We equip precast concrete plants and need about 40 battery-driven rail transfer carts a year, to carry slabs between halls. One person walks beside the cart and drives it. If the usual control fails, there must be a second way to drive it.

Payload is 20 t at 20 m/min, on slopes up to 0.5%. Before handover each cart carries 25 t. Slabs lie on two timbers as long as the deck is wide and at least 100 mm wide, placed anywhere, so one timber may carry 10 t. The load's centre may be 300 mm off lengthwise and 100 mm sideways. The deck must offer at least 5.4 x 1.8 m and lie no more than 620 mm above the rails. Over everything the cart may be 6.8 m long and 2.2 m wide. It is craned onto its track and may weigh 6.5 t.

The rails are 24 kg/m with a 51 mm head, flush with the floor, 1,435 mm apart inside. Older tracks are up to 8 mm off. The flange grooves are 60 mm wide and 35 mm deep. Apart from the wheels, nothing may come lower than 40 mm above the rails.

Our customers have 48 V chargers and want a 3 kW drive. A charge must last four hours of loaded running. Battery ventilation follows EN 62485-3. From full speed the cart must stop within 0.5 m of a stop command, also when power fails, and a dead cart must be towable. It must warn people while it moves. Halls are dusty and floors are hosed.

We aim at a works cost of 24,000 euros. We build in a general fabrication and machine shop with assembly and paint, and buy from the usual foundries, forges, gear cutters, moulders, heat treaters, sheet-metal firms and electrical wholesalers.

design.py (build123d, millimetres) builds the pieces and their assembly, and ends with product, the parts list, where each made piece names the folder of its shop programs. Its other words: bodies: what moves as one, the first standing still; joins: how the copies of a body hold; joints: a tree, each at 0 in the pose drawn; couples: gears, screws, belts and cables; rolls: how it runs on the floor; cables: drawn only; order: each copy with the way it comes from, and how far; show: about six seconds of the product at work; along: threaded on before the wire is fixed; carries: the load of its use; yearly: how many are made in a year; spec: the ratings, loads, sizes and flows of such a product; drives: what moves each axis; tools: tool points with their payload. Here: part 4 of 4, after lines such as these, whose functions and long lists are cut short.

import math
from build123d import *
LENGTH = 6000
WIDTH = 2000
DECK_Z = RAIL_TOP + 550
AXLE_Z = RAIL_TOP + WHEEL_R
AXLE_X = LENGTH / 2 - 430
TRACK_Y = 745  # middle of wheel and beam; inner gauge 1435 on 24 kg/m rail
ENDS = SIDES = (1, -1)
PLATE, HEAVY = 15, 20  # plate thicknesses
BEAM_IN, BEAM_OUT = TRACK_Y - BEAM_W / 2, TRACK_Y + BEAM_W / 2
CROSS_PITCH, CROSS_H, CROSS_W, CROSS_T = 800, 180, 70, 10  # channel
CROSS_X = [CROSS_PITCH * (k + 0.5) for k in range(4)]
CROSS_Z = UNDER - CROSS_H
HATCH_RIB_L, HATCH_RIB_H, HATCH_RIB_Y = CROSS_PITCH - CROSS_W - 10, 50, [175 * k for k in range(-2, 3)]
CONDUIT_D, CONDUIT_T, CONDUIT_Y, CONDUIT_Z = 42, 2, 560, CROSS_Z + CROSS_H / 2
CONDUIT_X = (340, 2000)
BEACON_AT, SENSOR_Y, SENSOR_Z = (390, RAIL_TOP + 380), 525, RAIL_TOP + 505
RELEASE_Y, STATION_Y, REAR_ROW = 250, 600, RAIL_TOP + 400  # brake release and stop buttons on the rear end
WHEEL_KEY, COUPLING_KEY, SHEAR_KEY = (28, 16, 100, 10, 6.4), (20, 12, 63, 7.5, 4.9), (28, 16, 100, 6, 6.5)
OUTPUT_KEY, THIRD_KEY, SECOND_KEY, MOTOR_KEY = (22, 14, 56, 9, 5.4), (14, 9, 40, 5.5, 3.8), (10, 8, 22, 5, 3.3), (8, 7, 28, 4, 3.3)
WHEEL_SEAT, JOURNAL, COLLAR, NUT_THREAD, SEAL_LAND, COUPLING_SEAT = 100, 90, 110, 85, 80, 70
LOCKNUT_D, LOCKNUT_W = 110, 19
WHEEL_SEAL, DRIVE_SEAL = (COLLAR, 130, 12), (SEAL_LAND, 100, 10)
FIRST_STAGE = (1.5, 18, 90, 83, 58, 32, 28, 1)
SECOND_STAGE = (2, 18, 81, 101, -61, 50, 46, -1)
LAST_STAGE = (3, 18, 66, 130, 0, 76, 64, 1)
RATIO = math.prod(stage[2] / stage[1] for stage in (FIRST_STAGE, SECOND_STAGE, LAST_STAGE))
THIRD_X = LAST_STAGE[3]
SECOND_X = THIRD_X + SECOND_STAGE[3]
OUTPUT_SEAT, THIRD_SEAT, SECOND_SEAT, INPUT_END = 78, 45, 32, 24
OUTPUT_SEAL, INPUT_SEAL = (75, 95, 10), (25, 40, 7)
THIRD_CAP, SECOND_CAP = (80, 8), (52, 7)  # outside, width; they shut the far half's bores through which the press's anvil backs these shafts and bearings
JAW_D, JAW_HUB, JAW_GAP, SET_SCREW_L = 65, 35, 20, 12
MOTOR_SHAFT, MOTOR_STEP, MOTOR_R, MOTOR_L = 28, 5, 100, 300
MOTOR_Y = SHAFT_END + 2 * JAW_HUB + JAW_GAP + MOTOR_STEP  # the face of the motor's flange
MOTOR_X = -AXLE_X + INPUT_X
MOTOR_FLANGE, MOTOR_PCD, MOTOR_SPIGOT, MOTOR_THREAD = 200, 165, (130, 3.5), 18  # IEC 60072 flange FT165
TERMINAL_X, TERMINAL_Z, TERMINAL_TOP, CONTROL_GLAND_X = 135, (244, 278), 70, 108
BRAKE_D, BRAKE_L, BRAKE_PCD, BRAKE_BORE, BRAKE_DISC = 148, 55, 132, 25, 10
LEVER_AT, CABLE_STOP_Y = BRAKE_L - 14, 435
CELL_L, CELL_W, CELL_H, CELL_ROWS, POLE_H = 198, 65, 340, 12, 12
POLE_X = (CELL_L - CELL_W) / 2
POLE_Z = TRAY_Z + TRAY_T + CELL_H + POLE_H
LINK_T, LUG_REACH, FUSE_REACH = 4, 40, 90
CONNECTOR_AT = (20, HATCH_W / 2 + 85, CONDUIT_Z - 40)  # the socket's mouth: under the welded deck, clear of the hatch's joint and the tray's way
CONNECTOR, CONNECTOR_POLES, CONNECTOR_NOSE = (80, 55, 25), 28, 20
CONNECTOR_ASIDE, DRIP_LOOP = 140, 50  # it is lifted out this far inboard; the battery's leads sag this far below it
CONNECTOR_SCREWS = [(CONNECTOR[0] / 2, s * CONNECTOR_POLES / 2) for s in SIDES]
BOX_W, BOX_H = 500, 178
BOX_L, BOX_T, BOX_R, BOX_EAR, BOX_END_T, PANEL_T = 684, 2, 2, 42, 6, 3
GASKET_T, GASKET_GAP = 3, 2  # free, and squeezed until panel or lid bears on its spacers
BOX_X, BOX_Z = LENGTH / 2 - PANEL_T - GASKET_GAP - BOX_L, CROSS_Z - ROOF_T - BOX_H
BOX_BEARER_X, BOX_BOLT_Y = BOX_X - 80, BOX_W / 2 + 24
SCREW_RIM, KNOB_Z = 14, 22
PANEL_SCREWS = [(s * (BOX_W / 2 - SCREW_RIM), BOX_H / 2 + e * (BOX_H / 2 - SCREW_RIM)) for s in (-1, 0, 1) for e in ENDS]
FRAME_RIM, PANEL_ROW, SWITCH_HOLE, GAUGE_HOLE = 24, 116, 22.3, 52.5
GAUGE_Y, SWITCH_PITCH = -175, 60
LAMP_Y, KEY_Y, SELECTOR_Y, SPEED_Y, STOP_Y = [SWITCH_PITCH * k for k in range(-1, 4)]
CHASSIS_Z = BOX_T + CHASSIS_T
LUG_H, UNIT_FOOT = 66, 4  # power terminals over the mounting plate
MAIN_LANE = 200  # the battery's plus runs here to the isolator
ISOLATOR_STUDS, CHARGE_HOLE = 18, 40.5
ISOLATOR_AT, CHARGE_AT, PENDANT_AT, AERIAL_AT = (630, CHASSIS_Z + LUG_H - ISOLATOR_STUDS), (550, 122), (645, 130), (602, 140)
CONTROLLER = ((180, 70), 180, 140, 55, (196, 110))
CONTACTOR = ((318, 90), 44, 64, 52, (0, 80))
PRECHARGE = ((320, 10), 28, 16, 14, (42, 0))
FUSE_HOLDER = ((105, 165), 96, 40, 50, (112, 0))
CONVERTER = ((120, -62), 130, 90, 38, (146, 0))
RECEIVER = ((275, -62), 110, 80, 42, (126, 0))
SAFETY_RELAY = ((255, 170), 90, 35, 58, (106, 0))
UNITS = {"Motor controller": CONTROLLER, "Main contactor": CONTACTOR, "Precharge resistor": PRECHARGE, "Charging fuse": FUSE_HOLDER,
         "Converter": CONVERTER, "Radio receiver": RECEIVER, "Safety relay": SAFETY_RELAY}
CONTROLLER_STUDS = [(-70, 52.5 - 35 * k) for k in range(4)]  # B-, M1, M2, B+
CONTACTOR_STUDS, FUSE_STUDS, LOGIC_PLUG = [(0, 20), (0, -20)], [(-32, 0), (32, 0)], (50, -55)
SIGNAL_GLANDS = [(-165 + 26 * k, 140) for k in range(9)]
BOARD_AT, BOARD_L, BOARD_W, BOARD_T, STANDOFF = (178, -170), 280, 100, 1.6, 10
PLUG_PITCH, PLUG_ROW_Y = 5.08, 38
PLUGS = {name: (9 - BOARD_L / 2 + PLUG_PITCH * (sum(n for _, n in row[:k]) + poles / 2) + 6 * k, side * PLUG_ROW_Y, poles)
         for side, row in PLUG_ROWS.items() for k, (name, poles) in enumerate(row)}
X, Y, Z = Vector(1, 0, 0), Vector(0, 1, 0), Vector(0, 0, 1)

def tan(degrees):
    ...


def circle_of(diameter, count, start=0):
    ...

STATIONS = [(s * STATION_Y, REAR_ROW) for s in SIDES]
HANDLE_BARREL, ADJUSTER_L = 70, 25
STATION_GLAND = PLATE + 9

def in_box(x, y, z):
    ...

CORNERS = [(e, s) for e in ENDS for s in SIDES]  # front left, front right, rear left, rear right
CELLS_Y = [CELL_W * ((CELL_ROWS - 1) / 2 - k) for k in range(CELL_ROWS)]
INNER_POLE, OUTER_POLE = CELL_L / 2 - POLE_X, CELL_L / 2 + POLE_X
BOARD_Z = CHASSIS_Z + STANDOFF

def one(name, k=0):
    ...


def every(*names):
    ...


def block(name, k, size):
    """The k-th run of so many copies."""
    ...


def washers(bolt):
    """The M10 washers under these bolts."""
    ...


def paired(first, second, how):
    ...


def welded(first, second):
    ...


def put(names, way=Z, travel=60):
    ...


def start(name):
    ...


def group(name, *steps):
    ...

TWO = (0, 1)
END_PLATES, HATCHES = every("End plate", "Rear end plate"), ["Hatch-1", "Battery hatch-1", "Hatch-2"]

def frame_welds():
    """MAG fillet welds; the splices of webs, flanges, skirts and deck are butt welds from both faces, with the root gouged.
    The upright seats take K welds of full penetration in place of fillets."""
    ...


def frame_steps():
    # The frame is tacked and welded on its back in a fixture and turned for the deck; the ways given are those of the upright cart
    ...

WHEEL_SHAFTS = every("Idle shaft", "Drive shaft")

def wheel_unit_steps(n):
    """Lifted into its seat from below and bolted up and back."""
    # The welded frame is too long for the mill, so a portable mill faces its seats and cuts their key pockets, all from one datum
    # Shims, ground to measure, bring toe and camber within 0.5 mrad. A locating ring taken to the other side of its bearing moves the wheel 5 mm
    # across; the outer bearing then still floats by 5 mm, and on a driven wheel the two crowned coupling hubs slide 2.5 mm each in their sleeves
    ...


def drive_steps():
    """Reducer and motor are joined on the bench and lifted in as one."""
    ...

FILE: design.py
def electric_steps():
    """The box is hung open and wired through the front hatch; the lid, the battery's plug and the hatches come last."""
    spacers = every("Panel spacer")
    return [
        group("panel", start("Panel-1"), put(every("Battery gauge", "Power lamp", "Key switch", "Selector", "Speed knob", "Emergency stop"), X),
              put([*every("Gauge nut", "Contact block", "Selector block"), "Panel nut-2", "Panel nut-4"], -X)),
        group("control box", start("Control box-1"), put(every("Gland plate", "Panel frame"), Z, 200), put("Box roof-1"), put("Drain plug-1", -Z),
              {"put": ["Wall nut-2"], "path": [[0, 0, 60], [300, 0, 0]]}, put("Mounting plate-1", Z, 200), put(every("Plate screw"), -Z),
              put(every(*UNITS, "Standoff"), Z, 200), put(every("Unit screw"), Z, 200),
              put("Relay board-1", Z, 200), put(every("Board screw"), Z, 200), put(every("Power gland", "Signal gland"), -X),
              put(every("Charging socket", "Pendant socket", "Aerial"), Y),
              {"put": ["Socket nut-1", "Panel nut-1", "Wall nut-1"], "path": [[0, -40, 0], [200, 0, 0]]},
              {"put": ["Isolator-1"], "path": [[0, -KNOB_Z - FRAME_RIM - 10, 0], [200, 0, 0]]}, put("Panel nut-3", Y), put("Isolator knob-1", Y)),
        put("@control box", -Z, 400), put(washers("Box bolt"), -Z), put(every("Box bolt"), -Z),
        put("Panel gasket-1", X), put(spacers[:len(PANEL_SCREWS)], X), put("@panel", X), put(every("Panel screw"), X),
        *[step for end, way in zip(TWO, (X, -X)) for step in (
            put([one("Beacon base", end), one("Beacon lamp", end)], way), put(block("Obstacle sensor", end, 2), way), put(one("Grommet", end), -way))],
        *[{"put": [one("Conduit bush", 2 * n + k)], "path": [[e * out, 0, 0], [0, -s * 100, 0], [0, 0, 200]]} for n, (e, s) in enumerate(CORNERS) for k, out in zip(TWO, (-70, 70))],
        *[put([one("Stop station", k), one("Station button", k)], -X) for k in TWO], put(every("Station screw"), -X, 80),
        put(every("Transmitter magnet", "Radio transmitter"), -X),
        put("Lid gasket-1", Z, 220), put(spacers[len(PANEL_SCREWS):], Z, 220), put("Box lid-1", Z, 220), put(every("Lid screw"), Z, 220),
        {"put": ["Battery socket-1"], "path": [[0, -CONNECTOR_ASIDE, 0], [0, 0, 200]]}, put(every("Socket screw"), -Z, 400),
        group("battery", start("Battery tray-1"), put("Tray end-1", Y), put("Tray end-2", -Y), put(every("Cell"), Z, 420),
              put(every("Cell link", "Cable lug", "Battery fuse")), put(every("Pole bolt"))),
        put("@battery", Z, 500), put(washers("Tray bolt"), Z, 500), put(every("Tray bolt"), Z, 500),
        {"put": ["Battery plug-1"], "path": [[-30, 0, 0], [0, -CONNECTOR_ASIDE, 0], [0, 0, 200]]},
        *[step for k, hatch in enumerate(HATCHES) for step in (
            group(f"hatch {k + 1}", start(hatch), put(block("Hatch rib", k, len(HATCH_RIB_Y)), -Z)), put(f"@hatch {k + 1}", Z, 100))],
        put(every("Hatch screw", "Hatch plug", "Lifting plug"))]


# ================================================================ cables
def cable(d, finish, *corners, bend=4):
    """Straight runs between the corners, with bends of so many diameters' radius."""
    points = [Vector(p) for p in corners]
    ways = [(b - a).normalized() for a, b in zip(points, points[1:])]
    through = [(points[0], ways[0])]
    for corner, before, after in zip(points[1:], ways, ways[1:]):
        lead = bend * d * tan(before.get_angle(after) / 2)
        through += [(corner - before * lead, before), (corner + after * lead, after)]
    through.append((points[-1], ways[-1]))
    return {"d": d, "finish": finish, "through": [["frame", [round(v, 2) for v in p], [round(v, 4) for v in way]] for p, way in through]}


RED, BLACK, ORANGE, GREY = "red rubber", "black rubber", "orange rubber", "grey plastic"
LUG_Z_IN_BOX = CHASSIS_Z + LUG_H


def stud(unit, spot, dx=0, dy=0, dz=0):
    return in_box(unit[0][0] + spot[0] + dx, unit[0][1] + spot[1] + dy, LUG_Z_IN_BOX + dz)


def battery_leads():
    """From the two terminals to the plug; the minus lead passes under the fuse. Both rise to the plug, so that water drips off them before it."""
    lug_z, plug_x, plug_z = POLE_Z + 6.5, CONNECTOR_AT[0] - CONNECTOR[0], CONNECTOR_AT[2] + CONNECTOR[2] / 2
    plus, minus = (CONNECTOR_AT[1] + s * CONNECTOR_POLES / 2 for s in SIDES)
    fuse, lug = -OUTER_POLE - FUSE_REACH, -OUTER_POLE - LUG_REACH
    to_plug = [[(x - 50, y, plug_z - DRIP_LOOP), (plug_x - 40, y, plug_z), (plug_x, y, plug_z)] for x, y in ((fuse, plus), (lug, minus))]
    return [cable(11, RED, (fuse, CELLS_Y[0], lug_z), (fuse - 50, CELLS_Y[0], lug_z), *to_plug[0]),
            cable(11, BLACK, (lug, CELLS_Y[-1], lug_z), (lug - 50, CELLS_Y[-1], lug_z), (lug - 50, -200, plug_z), *to_plug[1])]


def power_cables():
    """35 mm2 from the battery's socket to the motor, 16 mm2 to the charging socket."""
    lanes = [(CONDUIT_Y + dy, CONDUIT_Z + dz) for dy, dz in ((6, 6), (-6, 6), (6, -6), (-6, -6))]
    isolator = [in_box(ISOLATOR_AT[0] - 9, MAIN_LANE, ISOLATOR_AT[1] + e * ISOLATOR_STUDS) for e in ENDS]
    ends = [isolator[0], *[stud(CONTROLLER, spot, -9) for spot in CONTROLLER_STUDS[:3]]]
    to_box = [[(CONDUIT_X[1] + x, *lane), (CONDUIT_X[1] + x, end.Y, end.Z), end] for lane, end, x in zip(lanes, ends, (140, 110, 80, 50))]
    poles = [Vector(CONNECTOR_AT) + Vector(CONNECTOR[0], s * CONNECTOR_POLES / 2, CONNECTOR[2] / 2) for s in SIDES]
    battery = [cable(11, colour, pole, pole + X * 20, (pole.X + 70, pole.Y, lane[1]), (CONDUIT_X[0] - 30, *lane), *run)
               for colour, pole, lane, run in zip((RED, BLACK), poles, lanes, to_box)]
    x, mouths = MOTOR_X + TERMINAL_X, (CONDUIT_X[0] - 25, CONDUIT_X[0] - 31)
    # In the battery's bay the motor's cables lie along the web, behind the connector
    detours = [[(-mouth, y, z), (120 - mouth, web, z), (mouth - 120, web, z), (mouth, y, z)]
               for (y, z), mouth, web in zip(lanes[2:], mouths, (BEAM_IN - 7, BEAM_IN - 21))]
    motor = [cable(11, ORANGE, (x, MOTOR_Y + z, AXLE_Z + TERMINAL_TOP), (x, MOTOR_Y + z, CROSS_Z + 10), (x, *lane), *detour, *run)
             for z, lane, detour, run in zip(reversed(TERMINAL_Z), lanes[2:], detours, to_box[2:])]
    feed, out, plus = stud(CONTACTOR, CONTACTOR_STUDS[0], 9), stud(CONTACTOR, CONTACTOR_STUDS[1], -9), stud(CONTROLLER, CONTROLLER_STUDS[3], 9)
    socket = [in_box(CHARGE_AT[0] + 6, BOX_W / 2 - 36, CHARGE_AT[1] + dz) for dz in (10, -2)]
    charging = [cable(7, colour, top, (top.X, top.Y, end.Z), (end.X, top.Y, end.Z), end) for colour, top, end in (
        (RED, stud(FUSE_HOLDER, FUSE_STUDS[0], dz=14), socket[0]), (BLACK, stud(CONTROLLER, CONTROLLER_STUDS[0], dz=14), socket[1]))]
    tap, fused = isolator[0] + Vector(9, -18, 0), stud(FUSE_HOLDER, FUSE_STUDS[1], 9)
    return [*battery, *motor, *charging, cable(7, RED, tap, tap - Y * 32, fused + X * 100, fused),
            cable(11, RED, isolator[1], isolator[1] - X * 80, feed + X * 80, feed), cable(11, RED, out, out - X * 50, plus + X * 50, plus)]


def plug(name, pole=0):
    """The top of a plug, so many poles from its middle."""
    return in_box(BOARD_AT[0] + PLUGS[name][0] + pole * PLUG_PITCH, BOARD_AT[1] + PLUGS[name][1], BOARD_Z + BOARD_T + 12)


def outer_cables():
    """From the relay board through the signal glands to beacons, sensors, stop buttons and motor; a short lead goes on to the brake."""
    watchers = [[(end * BEACON_AT[0], BEACON_AT[1], PLATE + 8), *[(s * SENSOR_Y, SENSOR_Z, 55) for s in SIDES]] for end in ENDS]
    targets = [*watchers[0], *watchers[1], *[(y, z, STATION_GLAND) for y, z in STATIONS], None]
    sources = [*[plug("front", 2 * k) for k in range(-1, 2)], *[plug("rear", 2 * k) for k in range(-2, 3)], plug("motor")]
    terminals, cables = MOTOR_Y + sum(TERMINAL_Z) / 2, []
    for k, (source, (y, z), target) in enumerate(zip(sources, SIGNAL_GLANDS, targets)):
        end, level, x = (1 if k < 3 else -1), BOX_Z + z, BOX_BEARER_X - 30 - 12 * k
        lane = (-CONDUIT_Y + 6 * (k % 3 - 1), CONDUIT_Z + 7 * (1 - k // 3))
        way = [source, (source.X, source.Y, level), (source.X, y, level), (x, y, level), (x, *lane)]
        if target:
            y, z, depth = target
            turn = end * (LENGTH / 2 - 90 - 8 * (k % 6))
            way += [(turn, *lane), (turn, y, z), (end * (LENGTH / 2 - depth), y, z)]
        else:
            level, across, x = CROSS_Z + CROSS_T + 3, -CROSS_X[2] - 28, MOTOR_X + CONTROL_GLAND_X  # it lies in the cross beam's channel
            way += [(across, *lane), (across, lane[0], level), (across, terminals, level), (x, terminals, level), (x, terminals, AXLE_Z + TERMINAL_TOP)]
        cables.append(cable(5, GREY, *way))
    x, y = MOTOR_X + TERMINAL_X, MOTOR_Y + MOTOR_L + LEVER_AT
    return [*cables, cable(5, GREY, (x, terminals + 38, AXLE_Z), (x, y, AXLE_Z), (MOTOR_X + BRAKE_D / 2, y, AXLE_Z))]


def release_cable():
    """The sheath from the handle to the adjuster, and the bare wire from there to the brake's lever."""
    adjuster, lever = CABLE_STOP_Y - PLATE / 2, MOTOR_Y + MOTOR_L + LEVER_AT - 6
    return [cable(8, BLACK, (HANDLE_BARREL - LENGTH / 2, RELEASE_Y, REAR_ROW), (MOTOR_X, RELEASE_Y, REAR_ROW), (MOTOR_X, adjuster - ADJUSTER_L, REAR_ROW), bend=15),
            cable(3, "bright steel", (MOTOR_X, adjuster + ADJUSTER_L, REAR_ROW), (MOTOR_X, lever, REAR_ROW))]


def inner_cables():
    """Control leads inside the box: each rises from its plug to a set level and runs to its unit."""
    def lead(source, level, end, arrive, d=4, finish=GREY):
        last = end - arrive * 24 if arrive != -Z else Vector(end.X, end.Y, BOX_Z + level)
        over = [] if arrive == -Z or abs(last.Z - BOX_Z - level) < 1 else [(last.X, last.Y, BOX_Z + level)]
        return cable(d, finish, source, (source.X, source.Y, BOX_Z + level), *over, last, end)

    def top(unit, dx, dy, dz=0):
        return in_box(unit[0][0] + dx, unit[0][1] + dy, CHASSIS_Z + unit[3] + dz)

    def behind_panel(y, depth):
        return in_box(BOX_L + GASKET_GAP - depth, y, PANEL_ROW)

    contactor = [stud(CONTACTOR, spot, dz=14) for spot in CONTACTOR_STUDS]
    aerial, receiver = in_box(AERIAL_AT[0], BOX_W / 2 - 10, AERIAL_AT[1]), top(RECEIVER, 0, 0)
    return [
        lead(contactor[0], 108, top(CONVERTER, 20, 30), -Z, 3, RED), lead(stud(CONTROLLER, CONTROLLER_STUDS[0], dz=14), 106, top(CONVERTER, 0, 30), -Z, 3, BLACK),
        *[lead(end, level, top(PRECHARGE, dx, 0), -Z, 3, RED) for end, level, dx in zip(contactor, (112, 104), (8, -8))],
        lead(plug("safety"), 112, top(SAFETY_RELAY, 20, 8), -Z, 7),
        lead(plug("supply"), 75, top(CONVERTER, -5, -25), -Z), lead(plug("controller"), 94, top(CONTROLLER, *LOGIC_PLUG, 6), -Z),
        lead(plug("receiver"), 75, top(RECEIVER, -35, -20), -Z), lead(plug("contactor"), 100, top(CONTACTOR, 15, -2), -Z),
        lead(plug("charger"), 160, in_box(CHARGE_AT[0] - 10, BOX_W / 2 - 36, CHARGE_AT[1]), Y), lead(plug("pendant", 2), 168, in_box(PENDANT_AT[0], BOX_W / 2 - 22, PENDANT_AT[1]), Y),
        *[lead(plug("panel", pole), level, behind_panel(y, depth), X) for pole, level, y, depth in (
            (-4, PANEL_ROW, SELECTOR_Y, 44), (-0.5, 82, STOP_Y, 44), (2.5, PANEL_ROW, KEY_Y, 44), (5.5, PANEL_ROW, LAMP_Y, 42))],
        lead(top(CONTROLLER, LOGIC_PLUG[0] + 12, LOGIC_PLUG[1], 6), PANEL_ROW, behind_panel(SPEED_Y, 37), X),
        lead(top(CONVERTER, 45, -30), 86, behind_panel(GAUGE_Y, 39), X, 3),
        cable(3, BLACK, aerial, (aerial.X, receiver.Y, aerial.Z), (receiver.X, receiver.Y, aerial.Z), receiver)]


# ================================================================ product
YELLOW, BOX_GREY, DRIVE_BLUE = "#e3b505 paint", "#b4b6b8 paint", "#27548f paint"
S235, C45, GEAR_STEEL, DC01 = "mild steel S235", "steel C45", "case-hardening steel 16MnCr5", "steel DC01"


def made(material, finish, *names, **more):
    return {name: {"folder": name.lower().replace(" ", "_"), "material": material, "finish": finish, **more} for name in names}


def bought(title, material, finish, grams=None, *threads):
    return {"bought": title, "material": material, "finish": finish, **({"grams": grams} if grams else {}), **({"threads": list(threads)} if threads else {})}


def thread(male, d, pitch, z0, z1, x=0, y=0):
    return {"male": male, "d": d, "pitch": pitch, "from": [x, y, z0], "to": [x, y, z1]}


def key_entry(key):
    return bought("parallel key DIN6885 A {} x {} x {}, steel C45".format(*key), C45, "bright steel")


def seal_entry(seal):
    return bought("rotary shaft seal {} x {} x {}, type A, nbr".format(*seal), "rubber NBR", "black rubber")


def cap_entry(cap):
    return bought("gearbox bore sealing cap {} x {}, type EC, nbr".format(*cap), "rubber NBR", "black rubber")


def bearing_entries(name, title, grams):
    return {f"{name} bearing {ring}": bought(title, "bearing steel 100Cr6", "bright steel", grams / 2) for ring in ("inner", "outer")}


def jaw_hub_entry(bore):
    tapped = {"male": False, "d": 8, "pitch": 1.25, "from": [JAW_D / 2, 0, -JAW_HUB / 2], "to": [bore / 2 + MOTOR_KEY[4], 0, -JAW_HUB / 2]}
    return bought(f"jaw coupling hub size 28, bore {bore}", C45, "blackened steel", None, tapped)


def lock_nut_entry(d, height):
    return bought(f"hex lock nut M{d}x1.5", "brass C360", "nickel", None, thread(False, d, 1.5, 0, height))


MOTOR_NAME = "DC traction motor 48 V 3 kW 1500 rpm, permanent magnet, flange FT165, two shaft ends, thermal switch, IP65 with IP68 glands"
BRAKE_NAME = "spring-applied brake 32 N m, 24 V 40 W, with hand release and its switch, bore 25, 148 x 55"
BEACON_NAME = "red LED warning lamp with sounder 24 V 5 W, 70 mm, M20 spigot"
STATION_NAME = "emergency stop station 68 x 68, 40 mm head, 1 NC 10 A, IP66, rear entry"
TRANSMITTER_NAME = "radio hand transmitter with two-step buttons, stop button and holding magnet"
CONNECTOR_NAME = "two-pole battery connector 48 V 175 A, keyed, plug with handle and socket"
SWITCH_THREAD = thread(True, 22, 1.5, 0, -13)


def turning(n):
    """What turns with wheel n."""
    return [one("Wheel", n), WHEEL_SHAFTS[n], one("Wheel key", n), one("Wheel spacer", n), *block("Wheel bearing inner", n, 2), *block("Locknut", n, 2)]


def hinge(name, x, y=0):
    return {"name": name, "type": "hinge", "on": "frame", "moves": name, "at": [x, y, AXLE_Z], "axis": [0, 1, 0]}


def gear_couple(follows, drive, stage, pinion, wheel):
    return {"follows": follows, "drive": drive, "ratio": -stage[2] / stage[1], "between": [pinion, wheel]}


MOTOR_TORQUE, MOTOR_RPM, EFFICIENCY, PAYLOAD_KG = 19, 1500, 0.85, 20000

product = {
    "name": "Battery rail transfer cart, 20 t",
    "yearly": 40,
    "pieces": {
        **made(S235, YELLOW, "Top flange", "Diaphragm", "Wheel bridge", "Middle web", "End web", "Bottom flange", "Bottom flange end", "Top seat", "Upright seat", "Gusset",
               "Cross beam", "Front cross beam", "Rear cross beam", "Deck rib", "Conduit", "Battery bearer", "Side guide", "End stop", "Connector bracket", "Box bearer",
               "Drive base", "Cable stop", "Outrigger", "Lifting block", "Towing eye", "End plate", "Rear end plate", "Skirt", "Deck frame", "Deck plate", "Hatch", "Battery hatch",
               "Hatch rib", "Drive guard", "Coupling guard", "Gland plate", "Panel frame", "Box roof"),
        **made(S235, "steel", "Top shim", "Back shim"),
        **made("alloy steel 42CrMo4", "#3a3b3e paint", "Wheel"),
        **made(C45, "steel", "Idle shaft", "Drive shaft", "Connecting shaft", "Output shaft", "Wheel spacer", "Output spacer", "Third spacer", "Second spacer", "Pinion spacer"),
        **made("ductile iron", "#1c1c1e paint", "Housing"),
        **made(C45, "#1c1c1e paint", "Seal cover", "End cover", "Drive cover"),
        **made(GEAR_STEEL, "steel", "Output gear", "Second gear", "First gear", "Third shaft", "Second shaft", "Input shaft"),
        **made("cast iron", DRIVE_BLUE, "Motor side case", "Far side case"),
        **made(S235, "#3a3d40 paint", "Battery tray", "Tray end"),
        **made("aluminium 6061-T6", "aluminium", "Bell housing"),
        **made(DC01, YELLOW, "Control box", "Box lid"),
        **made(DC01, BOX_GREY, "Panel"),
        **made("foam", "black rubber", "Panel gasket", "Lid gasket"),
        **made("aluminium 5052-H32", "aluminium", "Mounting plate"),
        **made("FR4", "green", "Relay board"),
        **{name: {"bought": size} for name, size in {
            "Hatch screw": "ISO10642 M10x25", "Hatch plug": "ISO4026 M12x12", "Cover bolt": "ISO4017 M10x90", "Seat bolt": "ISO4017 M20x65", "Washer M20": "ISO7089 M20",
            "Coupling bolt": "ISO4017 M10x45", "Coupling nut": "ISO7040 M10", "Case dowel": "ISO2338 8x40", "Case screw": "ISO4762 M10x30",
            "Sump screw": "ISO4762 M10x120", "Bell screw": "ISO4762 M8x25", "Reducer bolt": "ISO4017 M20x45", "Brake screw": "ISO4762 M6x65", "Motor bolt": "ISO4017 M10x30",
            "Tray bolt": "ISO4017 M10x16", "Socket screw": "ISO4762 M6x25", "Panel screw": "ISO7380 M6x12", "Lid screw": "ISO7380 M6x12", "Box bolt": "ISO4017 M10x20",
            "Station screw": "ISO4762 M4x16", "Set screw": "ISO4026 M8x12", "Guard bolt": "ISO4017 M10x20", "Washer M10": "ISO7089 M10",
            "Plate screw": "ISO7380 M6x10", "Unit screw": "ISO4762 M5x10", "Board screw": "ISO4762 M3x6"}.items()},
        **{name: key_entry(key) for name, key in {"Wheel key": WHEEL_KEY, "Shear key": SHEAR_KEY, "Coupling key": COUPLING_KEY, "Output key": OUTPUT_KEY,
                                                  "Third key": THIRD_KEY, "Second key": SECOND_KEY, "Motor key": MOTOR_KEY}.items()},
        **{name: seal_entry(seal) for name, seal in {"Wheel seal": WHEEL_SEAL, "Drive seal": DRIVE_SEAL, "Output seal": OUTPUT_SEAL, "Input seal": INPUT_SEAL}.items()},
        "Third cap": cap_entry(THIRD_CAP), "Second cap": cap_entry(SECOND_CAP),
        **bearing_entries("Wheel", "spherical roller bearing 22218 W33, 90 x 160 x 40", 3400),
        **bearing_entries("Output", "ball bearing 6015, 75 x 115 x 20", 640),
        **bearing_entries("Third", "ball bearing 6308, 40 x 90 x 23", 630),
        **bearing_entries("Second", "ball bearing 6206, 30 x 62 x 16", 200),
        **bearing_entries("Input", "ball bearing 6205, 25 x 52 x 15", 130),
        "Locating ring": bought("bearing locating ring FRB 5/160", S235, "bright steel"),
        "Locknut": bought("self-locking shaft nut M85x2 with nylon insert, 110 x 19", C45, "bright steel", 520, thread(False, NUT_THREAD, 2, 0, LOCKNUT_W)),
        "Grease nipple": bought("cone-head grease nipple, thread M10x1", S235, "zinc steel", 6, thread(True, 10, 1, 0, -5.5)),
        "Oil plug": bought("screw plug M16x1.5 with captive seal, hexagon socket", S235, "zinc steel", 28, thread(True, 16, 1.5, 0, -12)),
        "Oil glass": bought("oil level sight glass M16x1.5 with captive seal", "brass C360", "brass", 25, thread(True, 16, 1.5, 0, -9)),
        "Breather": bought("gearbox breather M16x1.5 with captive seal", "brass C360", "brass", 45, thread(True, 16, 1.5, 0, -12)),
        "Coupling half": bought("crowned gear half coupling size 2, 3500 N m, bore 70, end float 3 mm each way", C45, "blackened steel", 5900),
        "Rigid half": bought("rigid flanged half of a gear coupling size 2, 3500 N m, bore 70", C45, "blackened steel", 5000),
        "Reducer hub": jaw_hub_entry(INPUT_END),
        "Motor hub": jaw_hub_entry(MOTOR_SHAFT),
        "Spider": bought("jaw coupling spider size 28, 92 Shore A", "TPU", "orange plastic"),
        "Motor stator": bought(MOTOR_NAME, "cast iron", "#5f666d paint", 42000, *[thread(False, 6, 1, MOTOR_L, MOTOR_L - 15, x, y) for x, y in circle_of(BRAKE_PCD, 3, 90)],
                               *[thread(False, 10, 1.5, 0, MOTOR_THREAD, x, y) for x, y in circle_of(MOTOR_PCD, 4, 45)]),
        "Motor rotor": bought(MOTOR_NAME, C45, "steel", 20000),
        "Brake body": bought(BRAKE_NAME, S235, "zinc steel", 3785),
        "Brake rotor": bought(BRAKE_NAME, S235, "blackened steel", 415),
        "Release handle": bought("twist-lock T-handle with 0.9 m pull cable, 50 mm stroke, M22 bush", "stainless steel 304", "red plastic", 320, thread(True, 22, 1.5, 0, -25)),
        "Cable adjuster": bought("pull cable adjuster M10 with lock nut", S235, "zinc steel", None, thread(True, 10, 1.5, 0, -ADJUSTER_L)),
        "Cell": bought("valve-regulated lead-acid traction cell 2 V 180 Ah, gel, maintenance-free", "PP", "#2b2d30 plastic", 12000,
                       *[thread(False, 10, 1.5, CELL_H + POLE_H, CELL_H + POLE_H - 18, e * POLE_X) for e in ENDS]),
        "Cell link": bought("insulated bolt-on cell connector, 65 mm between centres, 200 A", "copper", "black plastic"),
        "Pole bolt": bought("insulated pole screw M10 x 16 with sealing collar, 22 mm plastic head", S235, "black plastic", 24, thread(True, 10, 1.5, 0, -16)),
        "Cable lug": bought("insulated crimp cable lug 35 mm2, M10", "copper", "black plastic"),
        "Battery plug": bought(CONNECTOR_NAME, "PC", "#1f4fa0 plastic", 210),
        "Battery socket": bought(CONNECTOR_NAME, "PC", "#1f4fa0 plastic", 160, *[thread(False, 6, 1, 0, CONNECTOR[2] / 2, x, y) for x, y in CONNECTOR_SCREWS]),
        "Battery fuse": bought("bolt-on terminal fuse 100 A 80 V, slow, in an insulated holder, M10 eye, 35 mm2 barrel", "copper", "red plastic", 110),
        "Motor controller": bought("four-quadrant DC motor controller 48 V 200 A, with current limit, contactor output and weld check", "aluminium A380", "#25272a paint", 2800),
        "Main contactor": bought("DC contactor 200 A with mirror contact, coil 24 V 12 W", "PBT-GF30 V0", "black plastic", 450),
        "Precharge resistor": bought("precharge resistor 100 Ohm 25 W in an aluminium case", "aluminium 6063-T6", "brass", 16),
        "Charging fuse": bought("ANL fuse 63 A 80 V in a covered holder", "PBT-GF30 V0", "#7a2a1c plastic", 180),
        "Converter": bought("isolated DC-DC converter 48 V to 24 V, 150 W, fused input", "aluminium 6063-T6", "aluminium", 550),
        "Radio receiver": bought("industrial radio remote receiver 24 V 3 W, relays for forward, reverse, fast and stop", "PA6-GF30", "#d98a12 plastic", 350),
        "Safety relay": bought("emergency stop safety relay 24 V 2 W, monitored manual reset, 2 force-guided NO outputs 6 A, on a screw foot", "PC V0", "#f2c200 plastic", 210),
        "Radio transmitter": bought(TRANSMITTER_NAME, "PA6-GF30", "#d98a12 plastic", 280),
        "Transmitter magnet": bought(TRANSMITTER_NAME, "neodymium magnet", "black rubber", 30),
        "Panel spacer": bought("spacer ring 6.4 x 12 x 2", S235, "zinc steel"),
        "Standoff": bought("hexagon standoff M3x10, male and female", "brass C360", "brass", 2, thread(True, 3, 0.5, 0, -5), thread(False, 3, 0.5, STANDOFF, STANDOFF - 7)),
        "Power gland": bought("cable gland M20 x 1.5, cable 7 to 13 mm, nylon, IP68", "PA6", "light grey plastic", 13, thread(True, 20, 1.5, 0, -8)),
        "Signal gland": bought("cable gland M12 x 1.5, cable 3 to 6.5 mm, nylon, IP68", "PA6", "light grey plastic", 4, thread(True, 12, 1.5, 0, -8)),
        "Aerial": bought("stub aerial 433 MHz, M12 stud", "ABS", "black plastic", 25, thread(True, 12, 1.5, 0, -10)),
        "Drain plug": bought("condensation drain and vent plug M12 x 1.5, IP66", "PA6", "black plastic", 3, thread(True, 12, 1.5, 0, -8)),
        "Isolator": bought("battery isolator switch 48 V 250 A", "PBT-GF30 V0", "black plastic", 320, thread(True, 22, 1.5, 0, 14), thread(True, 6, 1, KNOB_Z, KNOB_Z + 8)),
        "Isolator knob": bought("red mushroom knob, 44 mm, tapped M6", "PA6", "red plastic", 22, thread(False, 6, 1, 0, 9)),
        "Charging socket": bought("charging socket 48 V 50 A with interlock contact and cap", "PA6-GF30 V0", "#1f4fa0 plastic", 120, thread(True, 40, 1.5, 0, -20)),
        "Pendant socket": bought("circular socket, 6 poles, with a cap that bridges the stop contact", "zinc", "nickel", 35, thread(True, 22, 1.5, 0, -15)),
        "Speed knob": bought("panel potentiometer 5 kOhm with knob, 22 mm", "PA6", "black plastic", 35, SWITCH_THREAD),
        "Socket nut": lock_nut_entry(40, 5), "Panel nut": lock_nut_entry(22, 4), "Gauge nut": lock_nut_entry(52, 6), "Wall nut": lock_nut_entry(12, 3),
        "Battery gauge": bought("battery voltmeter 48 V, 52 mm", "ABS", "#dfe6f2 plastic", 90, thread(True, 52, 1.5, 0, -25)),
        "Power lamp": bought("red LED indicator lamp 24 V 0.5 W for a 22 mm hole", "PC", "#ff2038 plastic", 20, SWITCH_THREAD),
        "Key switch": bought("panel key switch 22 mm, 3 positions: off, on, and reset with spring return", "zinc", "black plastic", 45, SWITCH_THREAD),
        "Selector": bought("panel selector switch 22 mm, 2 positions, maintained", "PA6", "black plastic", 20, SWITCH_THREAD),
        "Emergency stop": bought("emergency stop button 22 mm, 40 mm head, twist release", "PA6", "#8c1414 plastic", 28, SWITCH_THREAD),
        "Stop station": bought(STATION_NAME, "PC", "#f2c200 plastic", 140),
        "Station button": bought(STATION_NAME, "PA6", "#c01818 plastic", 28),
        "Contact block": bought("contact block 1 NO + 1 NC, 10 A, with its 22 mm fixing collar", "PA6", "grey plastic", 32, thread(False, 22, 1.5, 0, -13)),
        "Selector block": bought("contact block 2 NO + 1 NC, 10 A, with its 22 mm fixing collar", "PA6", "grey plastic", 42, thread(False, 22, 1.5, 0, -13)),
        "Beacon base": bought(BEACON_NAME, "ABS", "#b01818 plastic", 110, thread(True, 20, 1.5, 0, -PLATE - 8)),
        "Beacon lamp": bought(BEACON_NAME, "PC", "#ff2020 plastic", 50),
        "Obstacle sensor": bought("diffuse photoelectric switch M18, 24 V, IP66, floating contact", "brass C360", "#6b4a14 plastic", 60, thread(True, 18, 1, 0, -45)),
        "Conduit bush": bought("push-in end bush for 42 mm conduit", "PA6", "black plastic"),
        "Grommet": bought("rubber grommet for a 42.5 mm hole in 10 mm plate", "rubber", "black rubber"),
        "Lifting plug": bought("push-in rubber plug for a 33 mm hole, 12 mm long", "rubber", "black rubber"),
    },
    "bodies": {
        "frame": ["Top flange-1"],
        "left idle wheel": turning(0),
        "right idle wheel": turning(1),
        "driven axle": [*turning(2), *turning(3), *every("Connecting shaft", "Coupling half", "Rigid half", "Coupling key", "Coupling bolt", "Coupling nut",
                                                         "Output shaft", "Output gear", "Output key", "Output spacer", "Output bearing inner")],
        "third shaft": every("Third shaft", "Second gear", "Third key", "Third spacer", "Third bearing inner"),
        "second shaft": every("Second shaft", "First gear", "Second key", "Second spacer", "Pinion spacer", "Second bearing inner"),
        "motor shaft": every("Input shaft", "Input bearing inner", "Motor key", "Reducer hub", "Spider", "Motor hub", "Set screw", "Motor rotor", "Brake rotor"),
    },
    # Screws in tapped holes are set with threadlocker, and the housings are packed with grease; neither is listed
    "joins": [
        *frame_welds(), *[[rib, hatch, "weld"] for k, hatch in enumerate(HATCHES) for rib in block("Hatch rib", k, len(HATCH_RIB_Y))],
        *welded(every("Battery tray"), every("Tray end")), *welded(every("Control box"), every("Gland plate", "Panel frame")),
        *welded(every("Box roof"), every("Control box", "Gland plate", "Panel frame")),
        *paired(every("Wheel"), WHEEL_SHAFTS, "press"),
        *paired(every("Wheel bearing inner"), [name for name in WHEEL_SHAFTS for _ in TWO], "press"),
        *paired(every("Wheel seal", "Drive seal"), every("Seal cover", "Drive cover"), "press"),
        *paired(every("Coupling half"), [name for k in TWO for name in ("Output shaft-1", one("Drive shaft", k))], "press"),
        *paired(every("Rigid half"), [name for name in every("Connecting shaft") for _ in TWO], "press"),
        *paired(every("Output gear", "Second gear", "First gear"), every("Output shaft", "Third shaft", "Second shaft"), "press"),
        *[[ring, f"{name} shaft-1", "press"] for name in ("Output", "Third", "Second", "Input") for ring in every(f"{name} bearing inner")],
        ["Brake rotor-1", "Motor rotor-1", "press"],
        *paired(every("Output seal", "Input seal", "Case dowel"), every("Motor side case", "Far side case", "Motor side case", "Far side case", "Far side case"), "press"),
        *[[cap, "Far side case-1", "press"] for cap in every("Third cap", "Second cap")],
        *paired(every("Conduit bush"), [name for name in every("Conduit") for _ in TWO], "press"),
        *paired(every("Lifting plug"), [name for name in every("Deck plate") for _ in TWO], "press"),
        ["Battery plug-1", "Battery socket-1", "snap"],
        ["Transmitter magnet-1", "Radio transmitter-1", "glue"],
        ["Transmitter magnet-1", "Rear end plate-1", "magnet"],  # parked while nobody drives
        *[[cell, "Battery tray-1", "rests"] for cell in every("Cell")],
    ],
    "joints": [hinge("driven axle", -AXLE_X), hinge("left idle wheel", AXLE_X, TRACK_Y), hinge("right idle wheel", AXLE_X, -TRACK_Y),
               hinge("third shaft", THIRD_X - AXLE_X), hinge("second shaft", SECOND_X - AXLE_X), hinge("motor shaft", MOTOR_X)],
    "couples": [gear_couple("third shaft", "driven axle", LAST_STAGE, "Third shaft-1", "Output gear-1"),
                gear_couple("second shaft", "third shaft", SECOND_STAGE, "Second shaft-1", "Second gear-1"),
                gear_couple("motor shaft", "second shaft", FIRST_STAGE, "Input shaft-1", "First gear-1")],
    "rolls": {"along": [1, 0, 0], "driven_by": "driven axle",
              "wheels": [["left idle wheel", "Wheel-1"], ["right idle wheel", "Wheel-2"], ["driven axle", "Wheel-3"], ["driven axle", "Wheel-4"]]},
    "drives": [{"joint": "driven axle", "by": ["Motor stator-1", "Motor rotor-1"], "rated": round(MOTOR_TORQUE * RATIO * EFFICIENCY),
                "peak": round(2 * MOTOR_TORQUE * RATIO * EFFICIENCY), "speed": round(6 * MOTOR_RPM / RATIO), "brake": True}],
    "tools": [{"on": "Deck frame-2", "at": [0, 0, DECK_Z], "payload_kg": PAYLOAD_KG}],
    "carries": [{"on": every("Deck frame", "Deck plate", "Hatch", "Battery hatch"), "newtons": 9.81 * PAYLOAD_KG}],
    # 48 V rail: 24 cells, 180 Ah; 75 A rated, 150 A peak. Fuse 100 A on the plus pole, plug 175 A, isolator 250 A, contactor 200 A, controller 200 A; 35 mm2.
    #   Precharge: 100 Ohm across the contactor. The controller closes the contactor on a travel command, once its link is charged and the mirror
    #     contact has shown it open, and opens it at standstill or on a fault.
    #   Motor: controller M1 and M2, limited to 150 A for 10 s and then to 75 A; two orange cables in the left conduit. Speed knob: to the logic plug.
    #   Charging socket: from the isolator's battery stud through the 63 A fuse, 16 mm2. Converter and gauge: from the contactor's feed stud.
    # 24 V rail: converter, 6 A, fused 5 A on the relay board.
    #   Stop chain, all in series: key switch, the panel's stop, both rear stops, charger interlock, the pendant's stop (or its socket's cap) and the
    #     radio's stop relay, which a second contact of the selector bridges in PENDANT. The chain carries only the safety relay's input, 50 mA.
    #   Safety relay: drops when the chain opens, and stays off when it closes again. The key's third position resets it, through the contactor's mirror
    #     contact and the resting contact of K5, so only with the contactor open and no travel button held.
    #     Its two outputs feed contactor (0.5 A) and brake straight from the fuse; each has a 39 V clamp, so that it drops at once.
    #   Brake (1.7 A): relay K3 in both leads; 14 m of 0.5 mm2 core, out and back, and the box's leads leave it 22.9 V, where it needs 21.6.
    #   Beacons (0.2 A each): relay K4; the controller works K3 and K4. Grey cables, those to the rear in the right conduit.
    #   Commands: from the key switch through the motor's thermal switch and the release lever's switch to the selector, which chooses radio or pendant.
    #   Forward and reverse: relays K1 and K2, each behind the two obstacle sensors of its end, into the controller's logic plug.
    #     A button's first step creeps at 2 m/min, its second runs at the speed that the knob sets.
    #   Power lamp, radio receiver and safety relay: behind the key switch. Both poles of both rails are insulated from the frame.
    "cables": [*battery_leads(), *power_cables(), *outer_cables(), *inner_cables(), *release_cable()],
    "order": [*frame_steps(), *[step for n in range(4) for step in wheel_unit_steps(n)], *drive_steps(), *electric_steps()],
    "show": [{"light": True, "seconds": 0.4}, {"move": {"driven axle": 330}, "seconds": 3.2}, {"move": {"driven axle": 0}, "seconds": 3.2}],
    "spec": {"grams": 5900000, "size": [None, WIDTH, DECK_Z], "volts": 48, "watts": 3000, "run_hours": 4},
}
